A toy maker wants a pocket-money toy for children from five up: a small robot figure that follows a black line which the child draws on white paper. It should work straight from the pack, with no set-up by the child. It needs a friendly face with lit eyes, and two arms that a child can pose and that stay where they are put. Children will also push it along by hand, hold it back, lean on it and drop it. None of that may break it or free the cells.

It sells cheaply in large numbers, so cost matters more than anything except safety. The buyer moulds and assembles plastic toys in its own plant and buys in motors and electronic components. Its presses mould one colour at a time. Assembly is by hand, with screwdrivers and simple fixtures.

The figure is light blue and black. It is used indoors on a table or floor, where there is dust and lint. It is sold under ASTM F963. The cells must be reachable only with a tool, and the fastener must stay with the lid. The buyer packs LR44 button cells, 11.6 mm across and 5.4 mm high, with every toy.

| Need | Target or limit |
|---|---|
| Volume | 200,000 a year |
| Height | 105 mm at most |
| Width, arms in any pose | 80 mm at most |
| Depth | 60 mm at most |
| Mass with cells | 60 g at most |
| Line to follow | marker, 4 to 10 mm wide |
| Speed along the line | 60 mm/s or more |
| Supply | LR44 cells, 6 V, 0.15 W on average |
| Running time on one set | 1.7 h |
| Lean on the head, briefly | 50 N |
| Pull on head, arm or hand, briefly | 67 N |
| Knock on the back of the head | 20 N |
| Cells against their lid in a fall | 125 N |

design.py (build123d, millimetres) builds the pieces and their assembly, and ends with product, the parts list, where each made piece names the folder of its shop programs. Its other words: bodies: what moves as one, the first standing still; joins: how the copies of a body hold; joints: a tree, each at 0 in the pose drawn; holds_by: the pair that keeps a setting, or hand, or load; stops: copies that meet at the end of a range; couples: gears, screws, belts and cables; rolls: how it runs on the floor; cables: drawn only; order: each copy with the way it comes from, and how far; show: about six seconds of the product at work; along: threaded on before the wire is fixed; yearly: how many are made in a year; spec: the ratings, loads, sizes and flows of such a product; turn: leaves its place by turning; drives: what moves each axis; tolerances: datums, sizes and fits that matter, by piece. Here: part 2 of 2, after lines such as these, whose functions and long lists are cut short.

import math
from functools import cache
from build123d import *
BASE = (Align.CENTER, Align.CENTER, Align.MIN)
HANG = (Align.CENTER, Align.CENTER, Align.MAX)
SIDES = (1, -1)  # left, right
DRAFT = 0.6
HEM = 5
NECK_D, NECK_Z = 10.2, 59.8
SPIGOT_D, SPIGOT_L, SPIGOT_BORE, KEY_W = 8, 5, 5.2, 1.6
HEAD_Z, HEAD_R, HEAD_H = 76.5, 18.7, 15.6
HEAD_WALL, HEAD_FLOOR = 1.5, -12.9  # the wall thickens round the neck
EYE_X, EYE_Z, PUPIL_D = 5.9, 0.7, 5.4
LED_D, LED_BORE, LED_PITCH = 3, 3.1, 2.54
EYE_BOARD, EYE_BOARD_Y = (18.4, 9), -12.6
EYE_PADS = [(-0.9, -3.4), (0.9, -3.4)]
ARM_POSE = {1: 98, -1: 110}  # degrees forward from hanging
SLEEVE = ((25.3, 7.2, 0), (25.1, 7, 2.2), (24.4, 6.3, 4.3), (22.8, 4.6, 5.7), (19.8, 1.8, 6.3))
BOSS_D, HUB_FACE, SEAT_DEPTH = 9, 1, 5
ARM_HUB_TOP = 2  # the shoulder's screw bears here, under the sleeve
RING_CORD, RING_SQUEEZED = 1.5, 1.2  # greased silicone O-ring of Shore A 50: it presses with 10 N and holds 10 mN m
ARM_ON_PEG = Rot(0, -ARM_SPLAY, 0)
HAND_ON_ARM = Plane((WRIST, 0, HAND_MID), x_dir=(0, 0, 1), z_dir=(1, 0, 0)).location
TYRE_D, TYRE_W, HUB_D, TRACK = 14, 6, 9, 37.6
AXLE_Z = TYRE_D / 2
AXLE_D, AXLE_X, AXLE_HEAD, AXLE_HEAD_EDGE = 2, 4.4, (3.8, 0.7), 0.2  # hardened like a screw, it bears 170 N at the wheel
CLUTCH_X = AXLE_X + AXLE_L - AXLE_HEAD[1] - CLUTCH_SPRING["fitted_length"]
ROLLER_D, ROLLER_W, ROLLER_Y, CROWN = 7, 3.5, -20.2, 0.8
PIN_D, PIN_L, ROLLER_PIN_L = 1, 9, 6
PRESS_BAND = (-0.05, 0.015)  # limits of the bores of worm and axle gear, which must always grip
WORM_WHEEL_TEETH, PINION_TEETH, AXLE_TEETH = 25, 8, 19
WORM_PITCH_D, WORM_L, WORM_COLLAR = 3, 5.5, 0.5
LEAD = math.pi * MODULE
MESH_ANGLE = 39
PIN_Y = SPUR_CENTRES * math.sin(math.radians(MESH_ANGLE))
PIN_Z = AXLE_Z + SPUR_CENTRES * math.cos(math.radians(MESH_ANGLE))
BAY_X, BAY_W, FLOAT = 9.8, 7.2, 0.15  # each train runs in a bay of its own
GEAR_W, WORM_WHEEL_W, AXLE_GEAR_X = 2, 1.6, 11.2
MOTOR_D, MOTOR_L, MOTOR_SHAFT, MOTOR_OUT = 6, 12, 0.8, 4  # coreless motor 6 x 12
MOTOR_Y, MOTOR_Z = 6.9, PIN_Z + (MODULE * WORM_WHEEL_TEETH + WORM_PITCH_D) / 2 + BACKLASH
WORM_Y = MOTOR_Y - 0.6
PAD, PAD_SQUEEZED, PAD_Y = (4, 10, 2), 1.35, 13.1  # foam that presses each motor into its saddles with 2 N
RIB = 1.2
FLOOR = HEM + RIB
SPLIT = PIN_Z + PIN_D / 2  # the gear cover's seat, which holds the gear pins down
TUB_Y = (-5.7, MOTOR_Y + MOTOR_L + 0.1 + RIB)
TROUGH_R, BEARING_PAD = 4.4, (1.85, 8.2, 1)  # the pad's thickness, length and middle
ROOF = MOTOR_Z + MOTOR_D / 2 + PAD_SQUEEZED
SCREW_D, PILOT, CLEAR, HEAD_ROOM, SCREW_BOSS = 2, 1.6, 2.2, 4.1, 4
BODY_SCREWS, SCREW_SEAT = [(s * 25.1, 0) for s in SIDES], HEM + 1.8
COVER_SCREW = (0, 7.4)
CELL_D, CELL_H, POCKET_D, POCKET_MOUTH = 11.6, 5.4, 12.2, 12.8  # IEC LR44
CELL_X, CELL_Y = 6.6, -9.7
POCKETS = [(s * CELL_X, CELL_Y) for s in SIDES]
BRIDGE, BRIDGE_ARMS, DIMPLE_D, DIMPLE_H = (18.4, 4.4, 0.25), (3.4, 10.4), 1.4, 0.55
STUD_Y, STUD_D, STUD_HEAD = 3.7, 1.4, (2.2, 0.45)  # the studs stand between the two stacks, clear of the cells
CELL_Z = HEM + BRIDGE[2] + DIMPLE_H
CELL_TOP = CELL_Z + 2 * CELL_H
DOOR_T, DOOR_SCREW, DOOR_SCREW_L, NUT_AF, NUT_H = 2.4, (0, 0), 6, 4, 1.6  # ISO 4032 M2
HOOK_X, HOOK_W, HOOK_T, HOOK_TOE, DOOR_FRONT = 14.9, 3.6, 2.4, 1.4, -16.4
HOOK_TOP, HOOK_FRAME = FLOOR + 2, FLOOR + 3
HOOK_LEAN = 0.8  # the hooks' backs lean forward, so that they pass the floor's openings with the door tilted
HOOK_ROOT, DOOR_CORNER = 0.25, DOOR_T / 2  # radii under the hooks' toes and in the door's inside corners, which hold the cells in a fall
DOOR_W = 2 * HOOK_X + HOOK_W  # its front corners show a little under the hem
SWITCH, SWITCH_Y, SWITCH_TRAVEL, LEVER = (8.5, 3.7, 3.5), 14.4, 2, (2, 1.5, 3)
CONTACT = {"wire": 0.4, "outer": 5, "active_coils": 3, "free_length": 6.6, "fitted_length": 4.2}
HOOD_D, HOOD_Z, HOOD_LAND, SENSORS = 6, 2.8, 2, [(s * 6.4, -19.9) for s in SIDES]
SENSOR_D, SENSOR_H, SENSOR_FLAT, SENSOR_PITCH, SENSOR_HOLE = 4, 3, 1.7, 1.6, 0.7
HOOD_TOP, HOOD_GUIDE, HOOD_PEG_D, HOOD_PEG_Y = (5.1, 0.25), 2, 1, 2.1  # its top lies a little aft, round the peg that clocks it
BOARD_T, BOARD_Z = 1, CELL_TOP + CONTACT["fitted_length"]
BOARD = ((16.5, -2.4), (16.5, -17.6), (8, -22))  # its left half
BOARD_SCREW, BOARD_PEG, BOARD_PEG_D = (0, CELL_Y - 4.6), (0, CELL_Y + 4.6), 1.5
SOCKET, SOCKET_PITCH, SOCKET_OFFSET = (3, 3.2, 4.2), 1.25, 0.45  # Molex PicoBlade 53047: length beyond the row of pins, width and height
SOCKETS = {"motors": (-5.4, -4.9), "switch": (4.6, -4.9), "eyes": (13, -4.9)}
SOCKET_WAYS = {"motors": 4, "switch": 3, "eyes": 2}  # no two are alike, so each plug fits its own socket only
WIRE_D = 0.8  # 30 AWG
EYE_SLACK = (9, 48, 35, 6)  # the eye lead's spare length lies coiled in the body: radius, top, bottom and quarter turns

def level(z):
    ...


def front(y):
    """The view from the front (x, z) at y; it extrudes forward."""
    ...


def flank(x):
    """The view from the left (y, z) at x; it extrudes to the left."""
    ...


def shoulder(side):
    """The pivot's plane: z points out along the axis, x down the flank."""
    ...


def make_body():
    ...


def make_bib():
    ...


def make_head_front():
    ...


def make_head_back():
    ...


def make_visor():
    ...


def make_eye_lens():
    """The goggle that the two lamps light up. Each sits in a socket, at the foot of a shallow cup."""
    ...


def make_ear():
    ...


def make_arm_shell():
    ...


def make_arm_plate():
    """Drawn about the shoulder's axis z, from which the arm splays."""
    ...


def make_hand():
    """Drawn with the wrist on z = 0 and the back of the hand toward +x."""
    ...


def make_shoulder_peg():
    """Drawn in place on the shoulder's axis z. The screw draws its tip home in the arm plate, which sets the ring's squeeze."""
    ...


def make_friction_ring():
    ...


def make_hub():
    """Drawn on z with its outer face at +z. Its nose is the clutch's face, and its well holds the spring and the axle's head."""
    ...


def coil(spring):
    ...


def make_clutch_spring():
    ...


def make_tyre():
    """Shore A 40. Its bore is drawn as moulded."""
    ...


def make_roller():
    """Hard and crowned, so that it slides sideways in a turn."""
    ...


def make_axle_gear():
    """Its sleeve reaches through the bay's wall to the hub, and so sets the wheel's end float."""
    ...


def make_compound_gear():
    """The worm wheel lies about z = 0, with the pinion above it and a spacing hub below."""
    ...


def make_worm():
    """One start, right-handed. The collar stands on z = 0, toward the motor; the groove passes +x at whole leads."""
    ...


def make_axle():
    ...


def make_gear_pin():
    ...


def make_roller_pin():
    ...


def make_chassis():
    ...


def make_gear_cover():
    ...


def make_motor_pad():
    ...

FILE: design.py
def door(staked):
    with BuildPart() as lid:
        with BuildSketch(level(HEM)) as outline:
            with Locations((0, CELL_Y)):
                SlotCenterToCenter(2 * CELL_X, 2 * (CELL_Y - DOOR_FRONT))
            with Locations((0, DOOR_FRONT + 3.7)):
                RectangleRounded(DOOR_W, 7.4, 0.3)
            with Locations(DOOR_SCREW):
                SlotCenterPoint((0, -2), (0, 0), 10)
            with Locations([(s * (AXLE_GEAR_X + 1.5), 0) for s in SIDES]):  # clears the gear wells
                Rectangle(6.2, 2 * TROUGH_R + 1.7, mode=Mode.SUBTRACT)
            fillet(outline.vertices().filter_by_position(Axis.Y, CELL_Y, CELL_Y + POCKET_D / 2 + 1).filter_by_position(Axis.X, -6, 6), 1.5)
            corners = [(s * x, y) for s in SIDES for x, y in ((BAY_X, -TROUGH_R - 1), (2 * CELL_X, CELL_Y))]  # at the gear wells and behind the hooks
            fillet([outline.vertices().sort_by_distance(at)[0] for at in corners], DOOR_CORNER)
        extrude(amount=-DOOR_T)
        with BuildSketch(flank(0)):  # bevel, so that it swings clear of roller and hoods
            Polygon((DOOR_FRONT, HEM - 0.6), (DOOR_FRONT, HEM - DOOR_T), (DOOR_FRONT + 1.1, HEM - DOOR_T), align=None)
        extrude(amount=DOOR_W, both=True, mode=Mode.SUBTRACT)
        with Locations([(s * DOOR_W / 2, CELL_Y, HEM - DOOR_T) for s in SIDES]):  # no corner catches
            Box(1.5, 2 * POCKET_D, 1.5, rotation=(0, 45, 0), mode=Mode.SUBTRACT)
        with BuildSketch(flank(0), mode=Mode.PRIVATE) as hook:
            back, toe, seat = DOOR_FRONT + HOOK_T, DOOR_FRONT - HOOK_TOE, FLOOR + 0.1
            Polygon((DOOR_FRONT, HEM), (back + 0.8, HEM), (back, HEM + 0.8), (back - HOOK_LEAN, HOOK_TOP), (toe, HOOK_TOP), (toe, seat + 0.2),
                    (toe + 0.2, seat), (DOOR_FRONT, seat), align=None)
            fillet(hook.vertices().sort_by_distance((DOOR_FRONT, seat))[0], HOOK_ROOT)
        for side in SIDES:
            extrude(Pos(side * HOOK_X, 0) * hook.sketch, HOOK_W / 2, both=True)
        with Locations((*DOOR_SCREW, HEM - DOOR_T)):
            Cone(SCREW_D, SCREW_D / 2 - 0.1, 1.1, align=BASE, mode=Mode.SUBTRACT)
            Cylinder(SCREW_D / 2 - 0.1, DOOR_T, align=BASE, mode=Mode.SUBTRACT)
        with Locations([(0, CELL_Y + s * STUD_Y, HEM) for s in SIDES]):  # studs that are staked over the bridge
            head_d, head_h = STUD_HEAD
            Cylinder(STUD_D / 2, BRIDGE[2] + head_h * (1 if staked else (head_d / STUD_D) ** 2), align=BASE)
            if staked:
                with Locations((0, 0, BRIDGE[2])):
                    Cylinder(head_d / 2, head_h, align=BASE)
    return lid.part


def make_cell_door():
    return door(staked=True)


def make_cell_bridge():
    """Joins the two stacks of cells in series."""
    length, width, t = BRIDGE
    with BuildPart() as bridge:
        with BuildSketch() as blank:
            Rectangle(length, width)
            Rectangle(*BRIDGE_ARMS)
            fillet(blank.vertices(), 1)
            with Locations([(0, s * STUD_Y) for s in SIDES]):
                Circle(STUD_D / 2 + 0.05, mode=Mode.SUBTRACT)
        extrude(amount=t)
        for z, mode in ((t, Mode.ADD), (0, Mode.SUBTRACT)):
            with Locations([(s * CELL_X, 0, z) for s in SIDES]):
                Cone(DIMPLE_D / 2 + DIMPLE_H, DIMPLE_D / 2, DIMPLE_H, align=BASE, mode=mode)
    return bridge.part


def make_spring_contact():
    """Its top coil is soldered to a pad under the main board, and comes and goes with it."""
    return coil(CONTACT)


def sensor_outline(play=0.0):
    with BuildSketch() as outline:
        Circle(SENSOR_D / 2 + play)
        split(bisect_by=front(SENSOR_FLAT + play))
    return outline.sketch


def make_sensor_hood():
    """Shades the sensor and sets its height. The seat's flat clocks it, four funnels gather its leads, and the peg clocks both on the board."""
    length, seat = BOARD_Z - HOOD_Z, SENSOR_H + 0.2
    with BuildPart() as bore:
        Cone(1.7, 1.5, length, align=BASE)
        with Locations((0, 0, length - HOOD_GUIDE)):
            Cylinder(2, HOOD_GUIDE, align=BASE, mode=Mode.SUBTRACT)
            with GridLocations(SENSOR_PITCH, SENSOR_PITCH, 2, 2):
                Cone(1.2, SENSOR_HOLE / 2, HOOD_GUIDE, align=BASE)
        Cone(1.7, 1.5, length, align=BASE, mode=Mode.INTERSECT)
    with BuildPart() as hood:
        with BuildSketch(level(HOOD_LAND)):
            Circle(HOOD_D / 2)
        with BuildSketch(level(length)):
            with Locations((0, HOOD_TOP[1])):
                Circle(HOOD_TOP[0] / 2)
        loft()
        Cylinder(HOOD_D / 2, HOOD_LAND, align=BASE)
        fillet(hood.edges().group_by(Axis.Z)[0], 0.6)
        with Locations((0, HOOD_PEG_Y, length)):
            Cylinder(HOOD_PEG_D / 2, BOARD_T + 0.8, align=BASE)
        chamfer(hood.edges().group_by(Axis.Z)[-1], 0.2)
        extrude(sensor_outline(0.1), seat, dir=(0, 0, 1), taper=DRAFT, mode=Mode.SUBTRACT)
        add(bore.part, mode=Mode.SUBTRACT)
    return hood.part


def socket_pins(name):
    """From pin 1 on."""
    (x, y), ways = SOCKETS[name], SOCKET_WAYS[name]
    return [(x + (k - (ways - 1) / 2) * SOCKET_PITCH, y - SOCKET_OFFSET) for k in range(ways)]


def make_main_board():
    with BuildPart() as board:
        with BuildSketch():
            Polygon(*BOARD[::-1], *[(-x, y) for x, y in BOARD], align=None)
            with Locations(BOARD_SCREW):
                Circle(CLEAR / 2, mode=Mode.SUBTRACT)
            with Locations(BOARD_PEG):
                Circle(BOARD_PEG_D / 2 + 0.1, mode=Mode.SUBTRACT)
            with Locations(SENSORS), GridLocations(SENSOR_PITCH, SENSOR_PITCH, 2, 2):
                Circle(SENSOR_HOLE / 2, mode=Mode.SUBTRACT)
            with Locations(SENSORS), Locations((0, HOOD_PEG_Y)):
                Circle(HOOD_PEG_D / 2 + 0.1, mode=Mode.SUBTRACT)
            with Locations([pin for name in SOCKETS for pin in socket_pins(name)]):
                Circle(0.25, mode=Mode.SUBTRACT)
        extrude(amount=BOARD_T)
    return board.part


def make_eye_board():
    with BuildPart() as board:
        with BuildSketch():
            RectangleRounded(*EYE_BOARD, 1.5)
            Circle(CLEAR / 2, mode=Mode.SUBTRACT)
            with GridLocations(2 * EYE_X, 1, 2, 1), GridLocations(LED_PITCH, 1, 2, 1):
                Circle(0.45, mode=Mode.SUBTRACT)
            with Locations(EYE_PADS):
                Circle(0.25, mode=Mode.SUBTRACT)
        extrude(amount=BOARD_T)
    return board.part


def make_motor():
    with BuildPart() as can:
        Cylinder(MOTOR_D / 2, MOTOR_L, align=HANG)
        fillet(can.edges().group_by(Axis.Z)[-1], 0.4)
        Cylinder(1.1, 0.5, align=BASE)  # bearing nose
        with Locations((0, 0, -MOTOR_L)):
            Cylinder(MOTOR_D / 2 - 0.5, 0.4, align=BASE, mode=Mode.SUBTRACT)  # the rear cap lies inside the rim
        with Locations((0, 0, 0.5)):
            Hole(MOTOR_SHAFT / 2 + 0.03, MOTOR_L - 1.5)
    return can.part


def make_motor_shaft():
    with BuildPart() as shaft:
        with Locations((0, 0, MOTOR_OUT)):
            Cylinder(MOTOR_SHAFT / 2, MOTOR_OUT + MOTOR_L - 3, align=HANG)
        chamfer(shaft.edges().group_by(Axis.Z)[-1], 0.1)
    return shaft.part


def make_switch():
    length, width, height = SWITCH
    with BuildPart() as switch:
        Box(length - 0.4, width - 0.4, height, align=BASE)
        with Locations((0, 0, height)):
            Box(length, width, height - 0.8, align=HANG)  # steel frame
            Box(LEVER[0] + SWITCH_TRAVEL + 0.04, LEVER[1] + 0.2, 1, align=HANG, mode=Mode.SUBTRACT)
        with GridLocations(2.5, 1, 3, 1):
            Box(0.6, 0.4, 3.2, align=HANG)
    return switch.part


def make_switch_lever():
    with BuildPart() as lever:
        with Locations((-SWITCH_TRAVEL / 2, 0, SWITCH[2] - 0.95)):
            Box(LEVER[0], LEVER[1], LEVER[2] + 0.95, align=BASE)
    return lever.part


def make_cell():
    """IEC LR44: the can is plus, the cap on top is minus."""
    with BuildPart() as cell:
        Cylinder(CELL_D / 2, CELL_H - 0.3, align=BASE)
        fillet(cell.edges().filter_by(GeomType.CIRCLE), 0.4)
        Cylinder(4.4, CELL_H, align=BASE)
    return cell.part


def make_line_sensor():
    """An emitter and a phototransistor side by side in a round case with an index flat, looking down from z = 0."""
    with BuildPart() as sensor:
        extrude(sensor_outline(), SENSOR_H, dir=(0, 0, 1))
        with GridLocations(1, 1.7, 1, 2):
            Box(1.8, 1.2, 0.2, align=BASE, mode=Mode.SUBTRACT)
        with GridLocations(SENSOR_PITCH, SENSOR_PITCH, 2, 2), Locations((0, 0, SENSOR_H)):
            Box(0.4, 0.25, BOARD_Z + BOARD_T + 0.4 - HOOD_Z - SENSOR_H, align=BASE)
    return sensor.part


def make_eye_led():
    with BuildPart() as led:
        Cylinder(LED_D / 2, 5.15, align=BASE)
        fillet(led.edges().group_by(Axis.Z)[-1], LED_D / 2 - 0.05)
        Cylinder(1.9, 1, align=BASE)
        with GridLocations(LED_PITCH, 1, 2, 1):
            Box(0.5, 0.5, 4, align=HANG)
    return led.part


def header(ways):
    length, width, height = SOCKET[0] + (ways - 1) * SOCKET_PITCH, *SOCKET[1:]
    with BuildPart() as socket:
        Box(length, width, height, align=BASE)
        with Locations((0, 0, 1.2)):
            Box(length - 0.9, width - 0.9, height, align=BASE, mode=Mode.SUBTRACT)
            with Locations((0, width / 2, 0)):
                Box(1.3, 1.2, height, align=BASE, mode=Mode.SUBTRACT)  # keyway
        with Locations((0, -SOCKET_OFFSET)), GridLocations(SOCKET_PITCH, 1, ways, 1):
            Box(0.32, 0.32, 2.3, align=HANG)
    return socket.part


def housing(ways):
    length, width, height = SOCKET[0] + (ways - 1) * SOCKET_PITCH, *SOCKET[1:]
    with BuildPart() as plug:
        with Locations((0, 0, 1.2)):
            Box(length - 0.88, width - 0.88, height - 1.2, align=BASE)
            with Locations((0, width / 2 - 0.4, 0)):
                Box(1.1, 0.8, height - 1.2, align=BASE)  # key
        with Locations((0, 0, height)):
            Box(length, width, 1, align=BASE)
    return plug.part


def make_motor_socket():
    return header(SOCKET_WAYS["motors"])


def make_motor_plug():
    return housing(SOCKET_WAYS["motors"])


def make_switch_socket():
    return header(SOCKET_WAYS["switch"])


def make_switch_plug():
    return housing(SOCKET_WAYS["switch"])


def make_socket():
    return header(SOCKET_WAYS["eyes"])


def make_plug():
    return housing(SOCKET_WAYS["eyes"])


def tapping_screw(length):
    with BuildPart() as screw:
        with BuildSketch(Plane.XZ):
            Polygon((0, -length), (0.2, -length), (SCREW_D / 2, 1.6 - length), (SCREW_D / 2, 0), (1.9, 0), (1.9, 0.95), (1.3, 1.66),
                    (0, 1.66), align=None)
        revolve(axis=Axis.Z)
        with Locations((0, 0, 1.66)), PolarLocations(0, 2, angular_range=180):
            Box(2, 0.5, 1, align=HANG, mode=Mode.SUBTRACT)
    return screw.part


def make_screw():
    return tapping_screw(6)


def make_eye_screw():
    return tapping_screw(5)


def make_shoulder_screw():
    return tapping_screw(10)


def make_door_screw():
    """Countersunk M2 x 6, necked under the head so that it stays in the door; the head's face is z = 0."""
    tip, neck = -DOOR_SCREW_L, -DOOR_T - 0.35
    with BuildPart() as screw:
        with BuildSketch(Plane.XZ):
            Polygon((0, tip), (0.8, tip), (1, tip + 0.2), (1, neck - 0.25), (0.75, neck), (0.75, -1.15), (1.9, 0), (0, 0), align=None)
        revolve(axis=Axis.Z)
        with PolarLocations(0, 2, angular_range=180):
            Box(1.8, 0.5, 0.7, align=HANG, mode=Mode.SUBTRACT)
    return screw.part


def make_door_nut():
    with BuildPart() as nut:
        with BuildSketch():
            RegularPolygon(NUT_AF / 2, 6, major_radius=False)
            Circle(SCREW_D / 2, mode=Mode.SUBTRACT)
        extrude(amount=NUT_H)
    return nut.part


def across(side, x, y, z):
    """A place on an axle: z points outward and x up."""
    return Plane((side * x, y, z), x_dir=(0, 0, 1), z_dir=(side, 0, 0)).location


def on_shoulder(side):
    return shoulder(side).location * Rot(0, 0, -side * ARM_POSE[side])


def on_motor(side):
    """The motor's front face: z points forward and x down."""
    return Plane((side * BAY_X, MOTOR_Y, MOTOR_Z), x_dir=(0, 0, -1), z_dir=(0, -1, 0)).location


if __name__ == "__main__":
    in_head, over = Pos(0, 0, HEAD_Z), Rot(180, 0, 0)
    on_eye_board = front(EYE_BOARD_Y).location * Pos(0, HEAD_Z + EYE_Z)
    on_switch = Pos(0, SWITCH_Y, FLOOR + SWITCH[2]) * over
    on_socket = {name: Pos(*at, BOARD_Z + BOARD_T) for name, at in SOCKETS.items()}
    worm_phase = 360 * (WORM_Y - PIN_Y) / LEAD  # its groove lies over a tooth of the worm wheel
    gear_phase = {s: (180 + PINION_TEETH * (180 - s * MESH_ANGLE)) / AXLE_TEETH - s * MESH_ANGLE for s in SIDES}  # in mesh with the pinion
    ear, arm_shell, arm_plate, hand = make_ear(), make_arm_shell(), make_arm_plate(), make_hand()
    peg, ring, hub, tyre, axle = make_shoulder_peg(), make_friction_ring(), make_hub(), make_tyre(), make_axle()
    axle_gear, compound_gear, gear_pin, worm = make_axle_gear(), make_compound_gear(), make_gear_pin(), make_worm()
    motor, motor_shaft, cell, contact = make_motor(), make_motor_shaft(), make_cell(), make_spring_contact()
    clutch_spring, shoulder_screw = make_clutch_spring(), make_shoulder_screw()
    hood, sensor, led, screw = make_sensor_hood(), make_line_sensor(), make_eye_led(), make_screw()
    assembly = Compound(children=[
        Location() * make_chassis(),  # Chassis-1
        Location() * make_body(),  # Body-1
        Location() * make_bib(),  # Bib-1
        in_head * make_head_front(),  # Head front-1
        in_head * make_head_back(),  # Head back-1
        in_head * make_visor(),  # Visor-1
        in_head * make_eye_lens(),  # Eye lens-1
        *[in_head * Rot(0, 0, turn) * ear for turn in (0, 180)],  # Ear
        on_eye_board * Pos(0, 0, -BOARD_T) * make_eye_board(),  # Eye board-1
        *[on_eye_board * Pos(s * EYE_X, 0) * led for s in SIDES],  # Eye LED
        on_eye_board * Pos(0, 0, -BOARD_T) * over * make_eye_screw(),  # Eye screw-1
        *[on_shoulder(s) * ARM_ON_PEG * arm_shell for s in SIDES],  # Arm shell
        *[on_shoulder(s) * arm_plate for s in SIDES],  # Arm plate
        *[on_shoulder(s) * ARM_ON_PEG * HAND_ON_ARM * hand for s in SIDES],  # Hand
        *[on_shoulder(s) * peg for s in SIDES],  # Shoulder peg
        *[on_shoulder(s) * Pos(0, 0, -SEAT_DEPTH - RING_SQUEEZED / 2) * ring for s in SIDES],  # Friction ring
        *[on_shoulder(s) * Pos(0, 0, ARM_HUB_TOP) * shoulder_screw for s in SIDES],  # Shoulder screw
        *[across(s, TRACK / 2, 0, AXLE_Z) * hub for s in SIDES],  # Hub
        *[across(s, CLUTCH_X, 0, AXLE_Z) * clutch_spring for s in SIDES],  # Clutch spring
        *[across(s, TRACK / 2, 0, AXLE_Z) * tyre for s in SIDES],  # Tyre
        *[across(s, AXLE_X, 0, AXLE_Z) * axle for s in SIDES],  # Axle
        *[across(s, AXLE_GEAR_X, 0, AXLE_Z) * Rot(0, 0, gear_phase[s]) * axle_gear for s in SIDES],  # Axle gear
        *[across(s, BAY_X, PIN_Y, PIN_Z) * compound_gear for s in SIDES],  # Compound gear
        *[across(s, BAY_X - PIN_L / 2, PIN_Y, PIN_Z) * gear_pin for s in SIDES],  # Gear pin
        *[on_motor(s) * motor for s in SIDES],  # Motor
        *[on_motor(s) * motor_shaft for s in SIDES],  # Motor shaft
        *[on_motor(s) * Pos(0, 0, MOTOR_Y - WORM_Y) * Rot(0, 0, -worm_phase) * worm for s in SIDES],  # Worm
        Location() * make_gear_cover(),  # Gear cover-1
        *[Pos(s * BAY_X, PAD_Y, ROOF - PAD[2]) * make_motor_pad() for s in SIDES],  # Motor pad
        across(1, 0, ROLLER_Y, ROLLER_D / 2) * make_roller(),  # Roller-1
        across(1, -ROLLER_PIN_L / 2, ROLLER_Y, ROLLER_D / 2) * make_roller_pin(),  # Roller pin-1
        on_switch * make_switch(),  # Switch-1
        on_switch * make_switch_lever(),  # Switch lever-1
        Pos(0, 0, BOARD_Z) * make_main_board(),  # Main board-1
        *[Pos(*at, HOOD_Z) * hood for at in SENSORS],  # Sensor hood
        *[Pos(*at, HOOD_Z + 0.2) * sensor for at in SENSORS],  # Line sensor
        on_socket["motors"] * make_motor_socket(),  # Motor socket-1
        on_socket["motors"] * make_motor_plug(),  # Motor plug-1
        on_socket["switch"] * make_switch_socket(),  # Switch socket-1
        on_socket["switch"] * make_switch_plug(),  # Switch plug-1
        on_socket["eyes"] * make_socket(),  # Socket-1
        on_socket["eyes"] * make_plug(),  # Plug-1
        *[Pos(*at, CELL_TOP) * contact for at in POCKETS],  # Spring contact
        *[Pos(*POCKETS[0], CELL_Z + k * CELL_H) * over * cell for k in (1, 2)],  # Cell
        *[Pos(*POCKETS[1], CELL_Z + k * CELL_H) * cell for k in (0, 1)],  # Cell
        Location() * make_cell_door(),  # Cell door-1
        Pos(0, CELL_Y, HEM) * make_cell_bridge(),  # Cell bridge-1
        Pos(*DOOR_SCREW, HEM - DOOR_T + 0.1) * over * make_door_screw(),  # Door screw-1
        Pos(*DOOR_SCREW, FLOOR) * make_door_nut(),  # Door nut-1
        Pos(*COVER_SCREW, SPLIT + RIB) * screw,  # Screw-1
        Pos(*BOARD_SCREW, BOARD_Z + BOARD_T) * screw,  # Screw-2
        *[Pos(*at, SCREW_SEAT) * over * screw for at in BODY_SCREWS],  # Screw
    ])

BLUE, BLACK = "#86cdf3 plastic", "#1c1c20 plastic"
MOTOR = "coreless motor 6 x 12, shaft 0.8, 6 V, 18000 rpm, 60 ohm"  # the stock can, wound to order for button cells
SLIDE_SWITCH = "slide switch SPDT, 8.5 x 3.7, 2 mm travel, lever 3"
HALVES = (("left", 1, 1), ("right", 2, -1))  # name, copy and side
UP, DOWN, FORE, AFT = (0, 0, 1), (0, 0, -1), (0, -1, 0), (0, 1, 0)
PLUG_TOP = BOARD_Z + BOARD_T + SOCKET[2] + 1
PLUGGED = {"Motor socket-1": "Motor plug-1", "Switch socket-1": "Switch plug-1", "Socket-1": "Plug-1"}


def both(piece):
    return [f"{piece}-1", f"{piece}-2"]


def put(copies, way=None, travel=0):
    return {"put": copies, "from": list(way), "travel": travel} if travel else {"put": copies}


def lead(colour, *points):
    return {"d": WIRE_D, "finish": f"{colour} plastic", "through": [["frame", list(p[:3]), list(p[3])] for p in points]}


def at_plug(name, pin):
    return socket_pins(name)[pin - 1][0], SOCKETS[name][1], PLUG_TOP, DOWN


def into_plug(name, pin):
    """A lead comes forward over the gear cover and bends down into its plug."""
    end = at_plug(name, pin)
    return (end[0], 0.5, PLUG_TOP + 3.4, FORE), end


def eye_slack(aside):
    radius, top, bottom, quarters = EYE_SLACK
    spokes = [Vector(0, 1).rotate(Axis.Z, 90 * k) for k in range(quarters + 1)]
    return [((radius + aside) * v.X, (radius + aside) * v.Y, top + (bottom - top) * k / quarters, (-v.Y, v.X, -0.15)) for k, v in enumerate(spokes)]


def made(name, material, finish, **more):
    return {name: {"folder": name.lower().replace(" ", "_"), "material": material, "finish": finish, **more}}


product = {
    "name": "Pen line following toy robot",
    "yearly": 200000,
    "pieces": {
        **made("Chassis", "ABS", BLUE), **made("Body", "ABS", BLUE), **made("Bib", "ABS", BLACK),
        **made("Head front", "ABS", BLUE), **made("Head back", "ABS", BLUE), **made("Visor", "ABS", BLACK),
        **made("Eye lens", "SAN", "#cdf1f8 plastic"), **made("Ear", "ABS", BLACK),
        **made("Arm shell", "ABS", BLUE), **made("Arm plate", "ABS", BLUE), **made("Hand", "ABS", BLACK),
        **made("Shoulder peg", "ABS", BLUE), **made("Hub", "ABS", BLUE), **made("Tyre", "TPE", "black rubber"),
        **made("Axle", "bolt steel 23MnB4", "nickel"), **made("Axle gear", "acetal (POM)", "white plastic"),
        **made("Compound gear", "PA6", "#efe8d2 plastic"), **made("Worm", "acetal (POM)", "white plastic"),
        **made("Gear cover", "ABS", BLACK), **made("Roller", "acetal (POM)", BLACK), **made("Sensor hood", "ABS", BLACK),
        **made("Cell door", "acetal (POM)", BLUE, set=True), **made("Cell bridge", "brass C260", "nickel"),
        **made("Spring contact", "spring steel", "nickel"), **made("Clutch spring", "spring steel", "nickel"),

        **made("Motor pad", "foam", "black rubber"), **made("Main board", "FR4", "green plastic"), **made("Eye board", "FR4", "green plastic"),
        "Motor": {"bought": MOTOR, "material": "steel, nickel plated", "finish": "nickel", "grams": 1.33},
        "Motor shaft": {"bought": MOTOR, "material": "stainless steel", "finish": "steel", "grams": 0.07},
        "Switch": {"bought": SLIDE_SWITCH, "material": "zinc steel", "finish": "zinc steel", "grams": 0.24},
        "Switch lever": {"bought": SLIDE_SWITCH, "material": "pom", "finish": BLACK, "grams": 0.04},
        "Cell": {"bought": "alkaline button cell LR44, 1.5 V, 0.13 Ah", "material": "steel", "finish": "nickel", "grams": 2},
        "Line sensor": {"bought": "reflective infrared sensor 940 nm, 4 mm round with index flat, long leads, 20 mA", "material": "epoxy",
                        "finish": BLACK, "grams": 0.15},
        "Eye LED": {"bought": "LED 3", "finish": "clear"},
        "Motor socket": {"bought": "PicoBlade header 53047, 4 ways, 1.25 mm, 1 A", "material": "PA6", "finish": "white plastic", "grams": 0.1},
        "Motor plug": {"bought": "PicoBlade plug 51021, 4 ways, 1.25 mm, 1 A", "material": "PA6", "finish": "white plastic", "grams": 0.07},
        "Switch socket": {"bought": "PicoBlade header 53047, 3 ways, 1.25 mm, 1 A", "material": "PA6", "finish": "white plastic", "grams": 0.08},
        "Switch plug": {"bought": "PicoBlade plug 51021, 3 ways, 1.25 mm, 1 A", "material": "PA6", "finish": "white plastic", "grams": 0.05},
        "Socket": {"bought": "PicoBlade header 53047, 2 ways, 1.25 mm, 1 A", "material": "PA6", "finish": "white plastic", "grams": 0.06},
        "Plug": {"bought": "PicoBlade plug 51021, 2 ways, 1.25 mm, 1 A", "material": "PA6", "finish": "white plastic", "grams": 0.04},
        "Friction ring": {"bought": "ORING 5x1.5", "material": "silicone"},
        "Gear pin": {"bought": "ISO2338 1x9"},
        "Roller pin": {"bought": "ISO2338 1x6"},
        "Screw": {"bought": "TAPPING 2x6"},
        "Eye screw": {"bought": "TAPPING 2x5"},
        "Shoulder screw": {"bought": "TAPPING 2x10"},
        "Door screw": {"bought": "captive countersunk screw M2 x 6, cross recess", "material": "steel", "finish": "nickel", "grams": 0.14,
                       "threads": [{"male": True, "d": 2, "pitch": 0.4, "from": [0, 0, -DOOR_T - 0.35], "to": [0, 0, -DOOR_SCREW_L]}]},
        "Door nut": {"bought": "ISO4032 M2"},
    },
    "bodies": {
        "frame": ["Chassis-1"],
        "roller": ["Roller-1"],
        "switch lever": ["Switch lever-1"],
        **{f"{name} {body}": [f"{piece}-{n}" for piece in pieces] for name, n, _ in HALVES for body, pieces in (
            ("arm", ("Arm shell", "Arm plate", "Hand", "Shoulder peg", "Friction ring", "Shoulder screw")),
            ("wheel", ("Axle", "Axle gear", "Hub", "Tyre", "Clutch spring")),
            ("gear", ("Compound gear",)),
            ("rotor", ("Motor shaft", "Worm")))},
    },
    "joins": [
        ["Bib-1", "Body-1", "glue"], ["Head front-1", "Head back-1", "glue"], ["Head front-1", "Body-1", "glue"],
        ["Head back-1", "Body-1", "glue"], ["Visor-1", "Head front-1", "glue"], ["Eye lens-1", "Head front-1", "glue"],
        ["Cell door-1", "Cell bridge-1", "stake"],
        *[[socket, "Main board-1", "solder"] for socket in PLUGGED],
        *[[plug, socket, "press"] for socket, plug in PLUGGED.items()],  # each plug holds by its friction lock
        *[[f"{a}-{n}", b if b[-1] == "1" else f"{b}-{n}", how] for n in (1, 2) for a, b, how in (
            ("Ear", "Head front-1", "glue"), ("Ear", "Head back-1", "glue"), ("Eye LED", "Eye board-1", "solder"),
            ("Arm plate", "Arm shell", "glue"), ("Hand", "Arm shell", "glue"), ("Hand", "Arm plate", "glue"),
            ("Axle gear", "Axle", "press"), ("Tyre", "Hub", "press"), ("Worm", "Motor shaft", "press"),
            ("Motor pad", "Gear cover-1", "glue"), ("Line sensor", "Main board-1", "solder"), ("Spring contact", "Main board-1", "solder"))],
    ],
    "joints": [
        *[joint for name, n, s in HALVES for joint in (
            {"name": f"{name} wheel", "type": "hinge", "on": "frame", "moves": f"{name} wheel", "at": [s * BAY_X, 0, AXLE_Z], "axis": [1, 0, 0]},
            {"name": f"{name} gear", "type": "hinge", "on": "frame", "moves": f"{name} gear", "at": [s * BAY_X, PIN_Y, PIN_Z], "axis": [1, 0, 0]},
            {"name": f"{name} rotor", "type": "hinge", "on": "frame", "moves": f"{name} rotor", "at": [s * BAY_X, MOTOR_Y, MOTOR_Z], "axis": [0, 1, 0]},
            {"name": f"{name} shoulder", "type": "hinge", "on": "frame", "moves": f"{name} arm",
             "at": list(shoulder(s).offset(-SEAT_DEPTH / 2).origin), "axis": list(shoulder(s).z_dir * s),
             "holds_by": [f"Friction ring-{n}", "Body-1"]})],
        {"name": "roller", "type": "hinge", "on": "frame", "moves": "roller", "at": [0, ROLLER_Y, ROLLER_D / 2], "axis": [1, 0, 0]},
        {"name": "switch", "type": "slide", "on": "frame", "moves": "switch lever", "at": [0, SWITCH_Y, FLOOR], "axis": [1, 0, 0],
         "range": [0, SWITCH_TRAVEL], "holds_by": ["Switch lever-1", "Switch-1"]},
    ],
    "stops": [{"joint": "switch", "at": end, "between": ["Switch lever-1", "Switch-1"]} for end in (0, SWITCH_TRAVEL)],
    "couples": [couple for name, n, _ in HALVES for couple in (
        {"follows": f"{name} gear", "drive": f"{name} wheel", "ratio": -AXLE_TEETH / PINION_TEETH, "between": [f"Compound gear-{n}", f"Axle gear-{n}"]},
        {"follows": f"{name} rotor", "drive": f"{name} gear", "ratio": WORM_WHEEL_TEETH, "between": [f"Worm-{n}", f"Compound gear-{n}"]})],
    # The loaded cells leave the motor 4.6 V. It gives 3.1 mN m an ampere: 12000 rpm on 10 mA, and 0.2 mN m at stall on 65 mA.
    # Through 59.4 to 1 at 35% the wheel turns at 200 rpm and stalls at 4 mN m. It needs 0.3 to run, and its tyre slips at 1.2.
    "drives": [{"joint": f"{name} wheel", "by": [f"Motor-{n}", f"Motor shaft-{n}"], "rated": 0.0012, "peak": 0.004, "speed": 1200}
               for name, n, _ in HALVES],
    "rolls": {"along": [0, -1, 0], "wheels": [["left wheel", "Tyre-1"], ["right wheel", "Tyre-2"], ["roller", "Roller-1"]]},
    # One rail: four LR44 in series, 6 V, 30 mA running and 80 with a motor stalled. The two spring contacts are soldered under the main board.
    # Minus passes a resettable fuse. Plus passes a diode, against reversed cells, and goes out to the switch and back (J2, three ways, the third empty).
    # The switch is the only stop, and cuts everything; as drawn its lever lies over the two wired pins, and it is on.
    # The line sensors stand in the main board and, balanced by a trimmer, feed an LM393, which turns on one BC807 at a time, for the left
    # motor (J1, pins 3 and 4) or the right one (1 and 2). One runs up as the other runs down, in 50 ms, so that the nose stays on the paper.
    # The eye board takes 9 mA through the neck (J3, two ways), on a lead that lets the figure stand beside the chassis. Red is plus, on odd pins.
    "cables": [
        *[lead(colour, (s * BAY_X + k * 1.2, MOTOR_Y + MOTOR_L - 0.4, MOTOR_Z, AFT), (s * BAY_X + k, TUB_Y[1] + 1.3, MOTOR_Z + 3, UP),
               (s * BAY_X + k * 0.6, TUB_Y[1] - 3, ROOF + 2.6, FORE), *into_plug("motors", s + pin))
          for s in SIDES for k, pin, colour in ((-1, 2, "red"), (1, 3, "blue"))],
        *[lead("red", (x, SWITCH_Y, FLOOR + SWITCH[2] + 3.2, UP), (x + 0.3, SWITCH_Y - 1, PLUG_TOP + 1, (0, -0.3, 1)),
               *into_plug("switch", pin)) for pin, x in ((1, -2.5), (2, 0))],
        *[lead(colour, (x, EYE_BOARD_Y + BOARD_T, HEAD_Z + EYE_Z + z, AFT), (x / 2, 0, HEAD_Z + HEAD_FLOOR + 2, DOWN),
               (x / 2, 0, NECK_Z - SPIGOT_L - 1, DOWN), *eye_slack(x / 2), at_plug("eyes", pin))
          for (x, z), pin, colour in zip(EYE_PADS, (1, 2), ("red", "black"))],
    ],
    "order": [
        put(["Chassis-1"]),
        put(["Door nut-1", "Switch-1", "Switch lever-1"], UP, 25),
        put(["Roller-1"], DOWN, 12),
        put(["Roller pin-1"], (1, 0, 0), 35),
        *[step for name, n, s in HALVES for step in (
            {"group": f"{name} wheel set", "steps": [
                put([f"Axle-{n}"]), put([f"Clutch spring-{n}"], (-s, 0, 0), 18), put([f"Hub-{n}"], (-s, 0, 0), 20),
                put([f"Axle gear-{n}"], (-s, 0, 0), 13), put([f"Tyre-{n}"], (s, 0, 0), 8)]},
            put([f"@{name} wheel set"], UP, 25),
            {"group": f"{name} gear set", "steps": [put([f"Compound gear-{n}"]), put([f"Gear pin-{n}"], (s, 0, 0), 12)]},
            put([f"@{name} gear set"], UP, 20),
            {"group": f"{name} motor set", "steps": [put([f"Motor-{n}", f"Motor shaft-{n}"]), put([f"Worm-{n}"], FORE, 6)]},
            put([f"@{name} motor set"], UP, 15))],
        {"group": "cover set", "steps": [put(["Gear cover-1"]), put(both("Motor pad"), DOWN, 12)]},
        put(["@cover set"], UP, 20),
        put(["Screw-1"], UP, 20),
        {"group": "board set", "steps": [
            put(["Main board-1"]), put(list(PLUGGED), UP, 5), put(both("Spring contact"), DOWN, 5),
            *[step for name, n, _ in HALVES for step in (
                {"group": f"{name} sensor set", "steps": [put([f"Sensor hood-{n}"]), put([f"Line sensor-{n}"], DOWN, 22)]},
                put([f"@{name} sensor set"], DOWN, 5))]]},
        put(["@board set"], UP, 25),
        put(["Screw-2"], UP, 15),
        put(["Motor plug-1", "Switch plug-1"], UP, 8),
        {"group": "head", "steps": [
            put(["Head front-1"]), put(["Eye lens-1"], FORE, 10), put(["Visor-1"], FORE, 15),
            {"group": "eye set", "steps": [put(["Eye board-1"]), put(both("Eye LED"), FORE, 5)]},
            put(["@eye set"], AFT, 22), put(["Eye screw-1"], AFT, 22), put(["Head back-1"], AFT, 8),
            put(["Ear-1"], (1, 0, 0), 5), put(["Ear-2"], (-1, 0, 0), 5)]},
        {"group": "figure", "steps": [
            put(["Body-1"]), put(["Bib-1"], FORE, 30),
            *[step for name, n, s in HALVES for step in (
                {"group": f"{name} peg set", "steps": [put([f"Shoulder peg-{n}"]), put([f"Friction ring-{n}"], shoulder(s).z_dir, 8)]},
                {"put": [f"@{name} peg set"], "path": [list(shoulder(s).z_dir * -7), [0, 0, -45]]},
                put([f"Arm plate-{n}"], shoulder(s).z_dir, 8),
                put([f"Shoulder screw-{n}"], shoulder(s).z_dir, 12),
                put([f"Arm shell-{n}"], Plane(on_shoulder(s) * ARM_ON_PEG).z_dir, 8),
                put([f"Hand-{n}"], Plane(on_shoulder(s) * ARM_ON_PEG).x_dir, 6))],
            put(["@head"], UP, 10)]},
        put(["Plug-1"], UP, 8),  # it hangs from the figure on its long lead
        put(["@figure"], UP, 30),
        put(["Screw-3", "Screw-4"], DOWN, 15),
        put(["Cell-2", "Cell-4"], DOWN, 20),
        put(["Cell-1", "Cell-3"], DOWN, 15),
        {"group": "door set", "steps": [put(["Cell door-1"]), put(["Cell bridge-1"], UP, 5)]},
        {"put": ["@door set"], "turn": {"at": [0, DOOR_FRONT, HEM], "axis": [1, 0, 0], "angle": -28}, "path": [[0, 0.5, -0.1], [0, 0, -15]]},
        put(["Door screw-1"], DOWN, 12),
    ],
    "show": [
        {"light": True, "move": {"left shoulder": 80, "right shoulder": 90}, "seconds": 1.2},
        {"move": {"roll": 110}, "seconds": 1.5, "steady": True},
        {"move": {"left shoulder": -100, "right shoulder": -90}, "seconds": 1.3},
        {"move": {"roll": 200, "left shoulder": 0, "right shoulder": 0}, "seconds": 1.5},
        {"move": {"switch": SWITCH_TRAVEL}, "light": False, "seconds": 0.5},
    ],
    "tolerances": {piece: {"features": [{"at": [0, 0, z], "size": list(PRESS_BAND)}]} for piece, z in (("Worm", WORM_L / 2), ("Axle gear", GEAR_W / 2))},
    "spec": {"size": [None, None, 92], "grams": 52.9, "volts": 6, "watts": 0.15, "run_hours": 1.7,
             # A child leans on the head, pulls at it, knocks it, and pulls at a hand or an arm; the cells hit the door in a fall. All are brief loads.
             "loads": [{"on": "Head back-1", "newtons": 50, "way": list(DOWN), "at": [0, 1, HEAD_Z + HEAD_H]},
                       {"on": "Head back-1", "newtons": 67, "way": list(UP), "at": [0, 1, HEAD_Z + HEAD_H]},
                       {"on": "Head back-1", "newtons": 20, "way": list(FORE), "at": [0, HEAD_R, HEAD_Z]},
                       {"on": "Hand-1", "newtons": 67, "way": list(shoulder(1).z_dir), "at": list((on_shoulder(1) * ARM_ON_PEG * HAND_ON_ARM).position)},
                       {"on": "Arm shell-1", "newtons": 67, "way": list(shoulder(1).z_dir), "at": list(shoulder(1).offset(SLEEVE[-1][2]).origin)},
                       {"on": "Cell door-1", "newtons": 125, "way": list(DOWN), "at": [0, CELL_Y, HEM]}]},
}
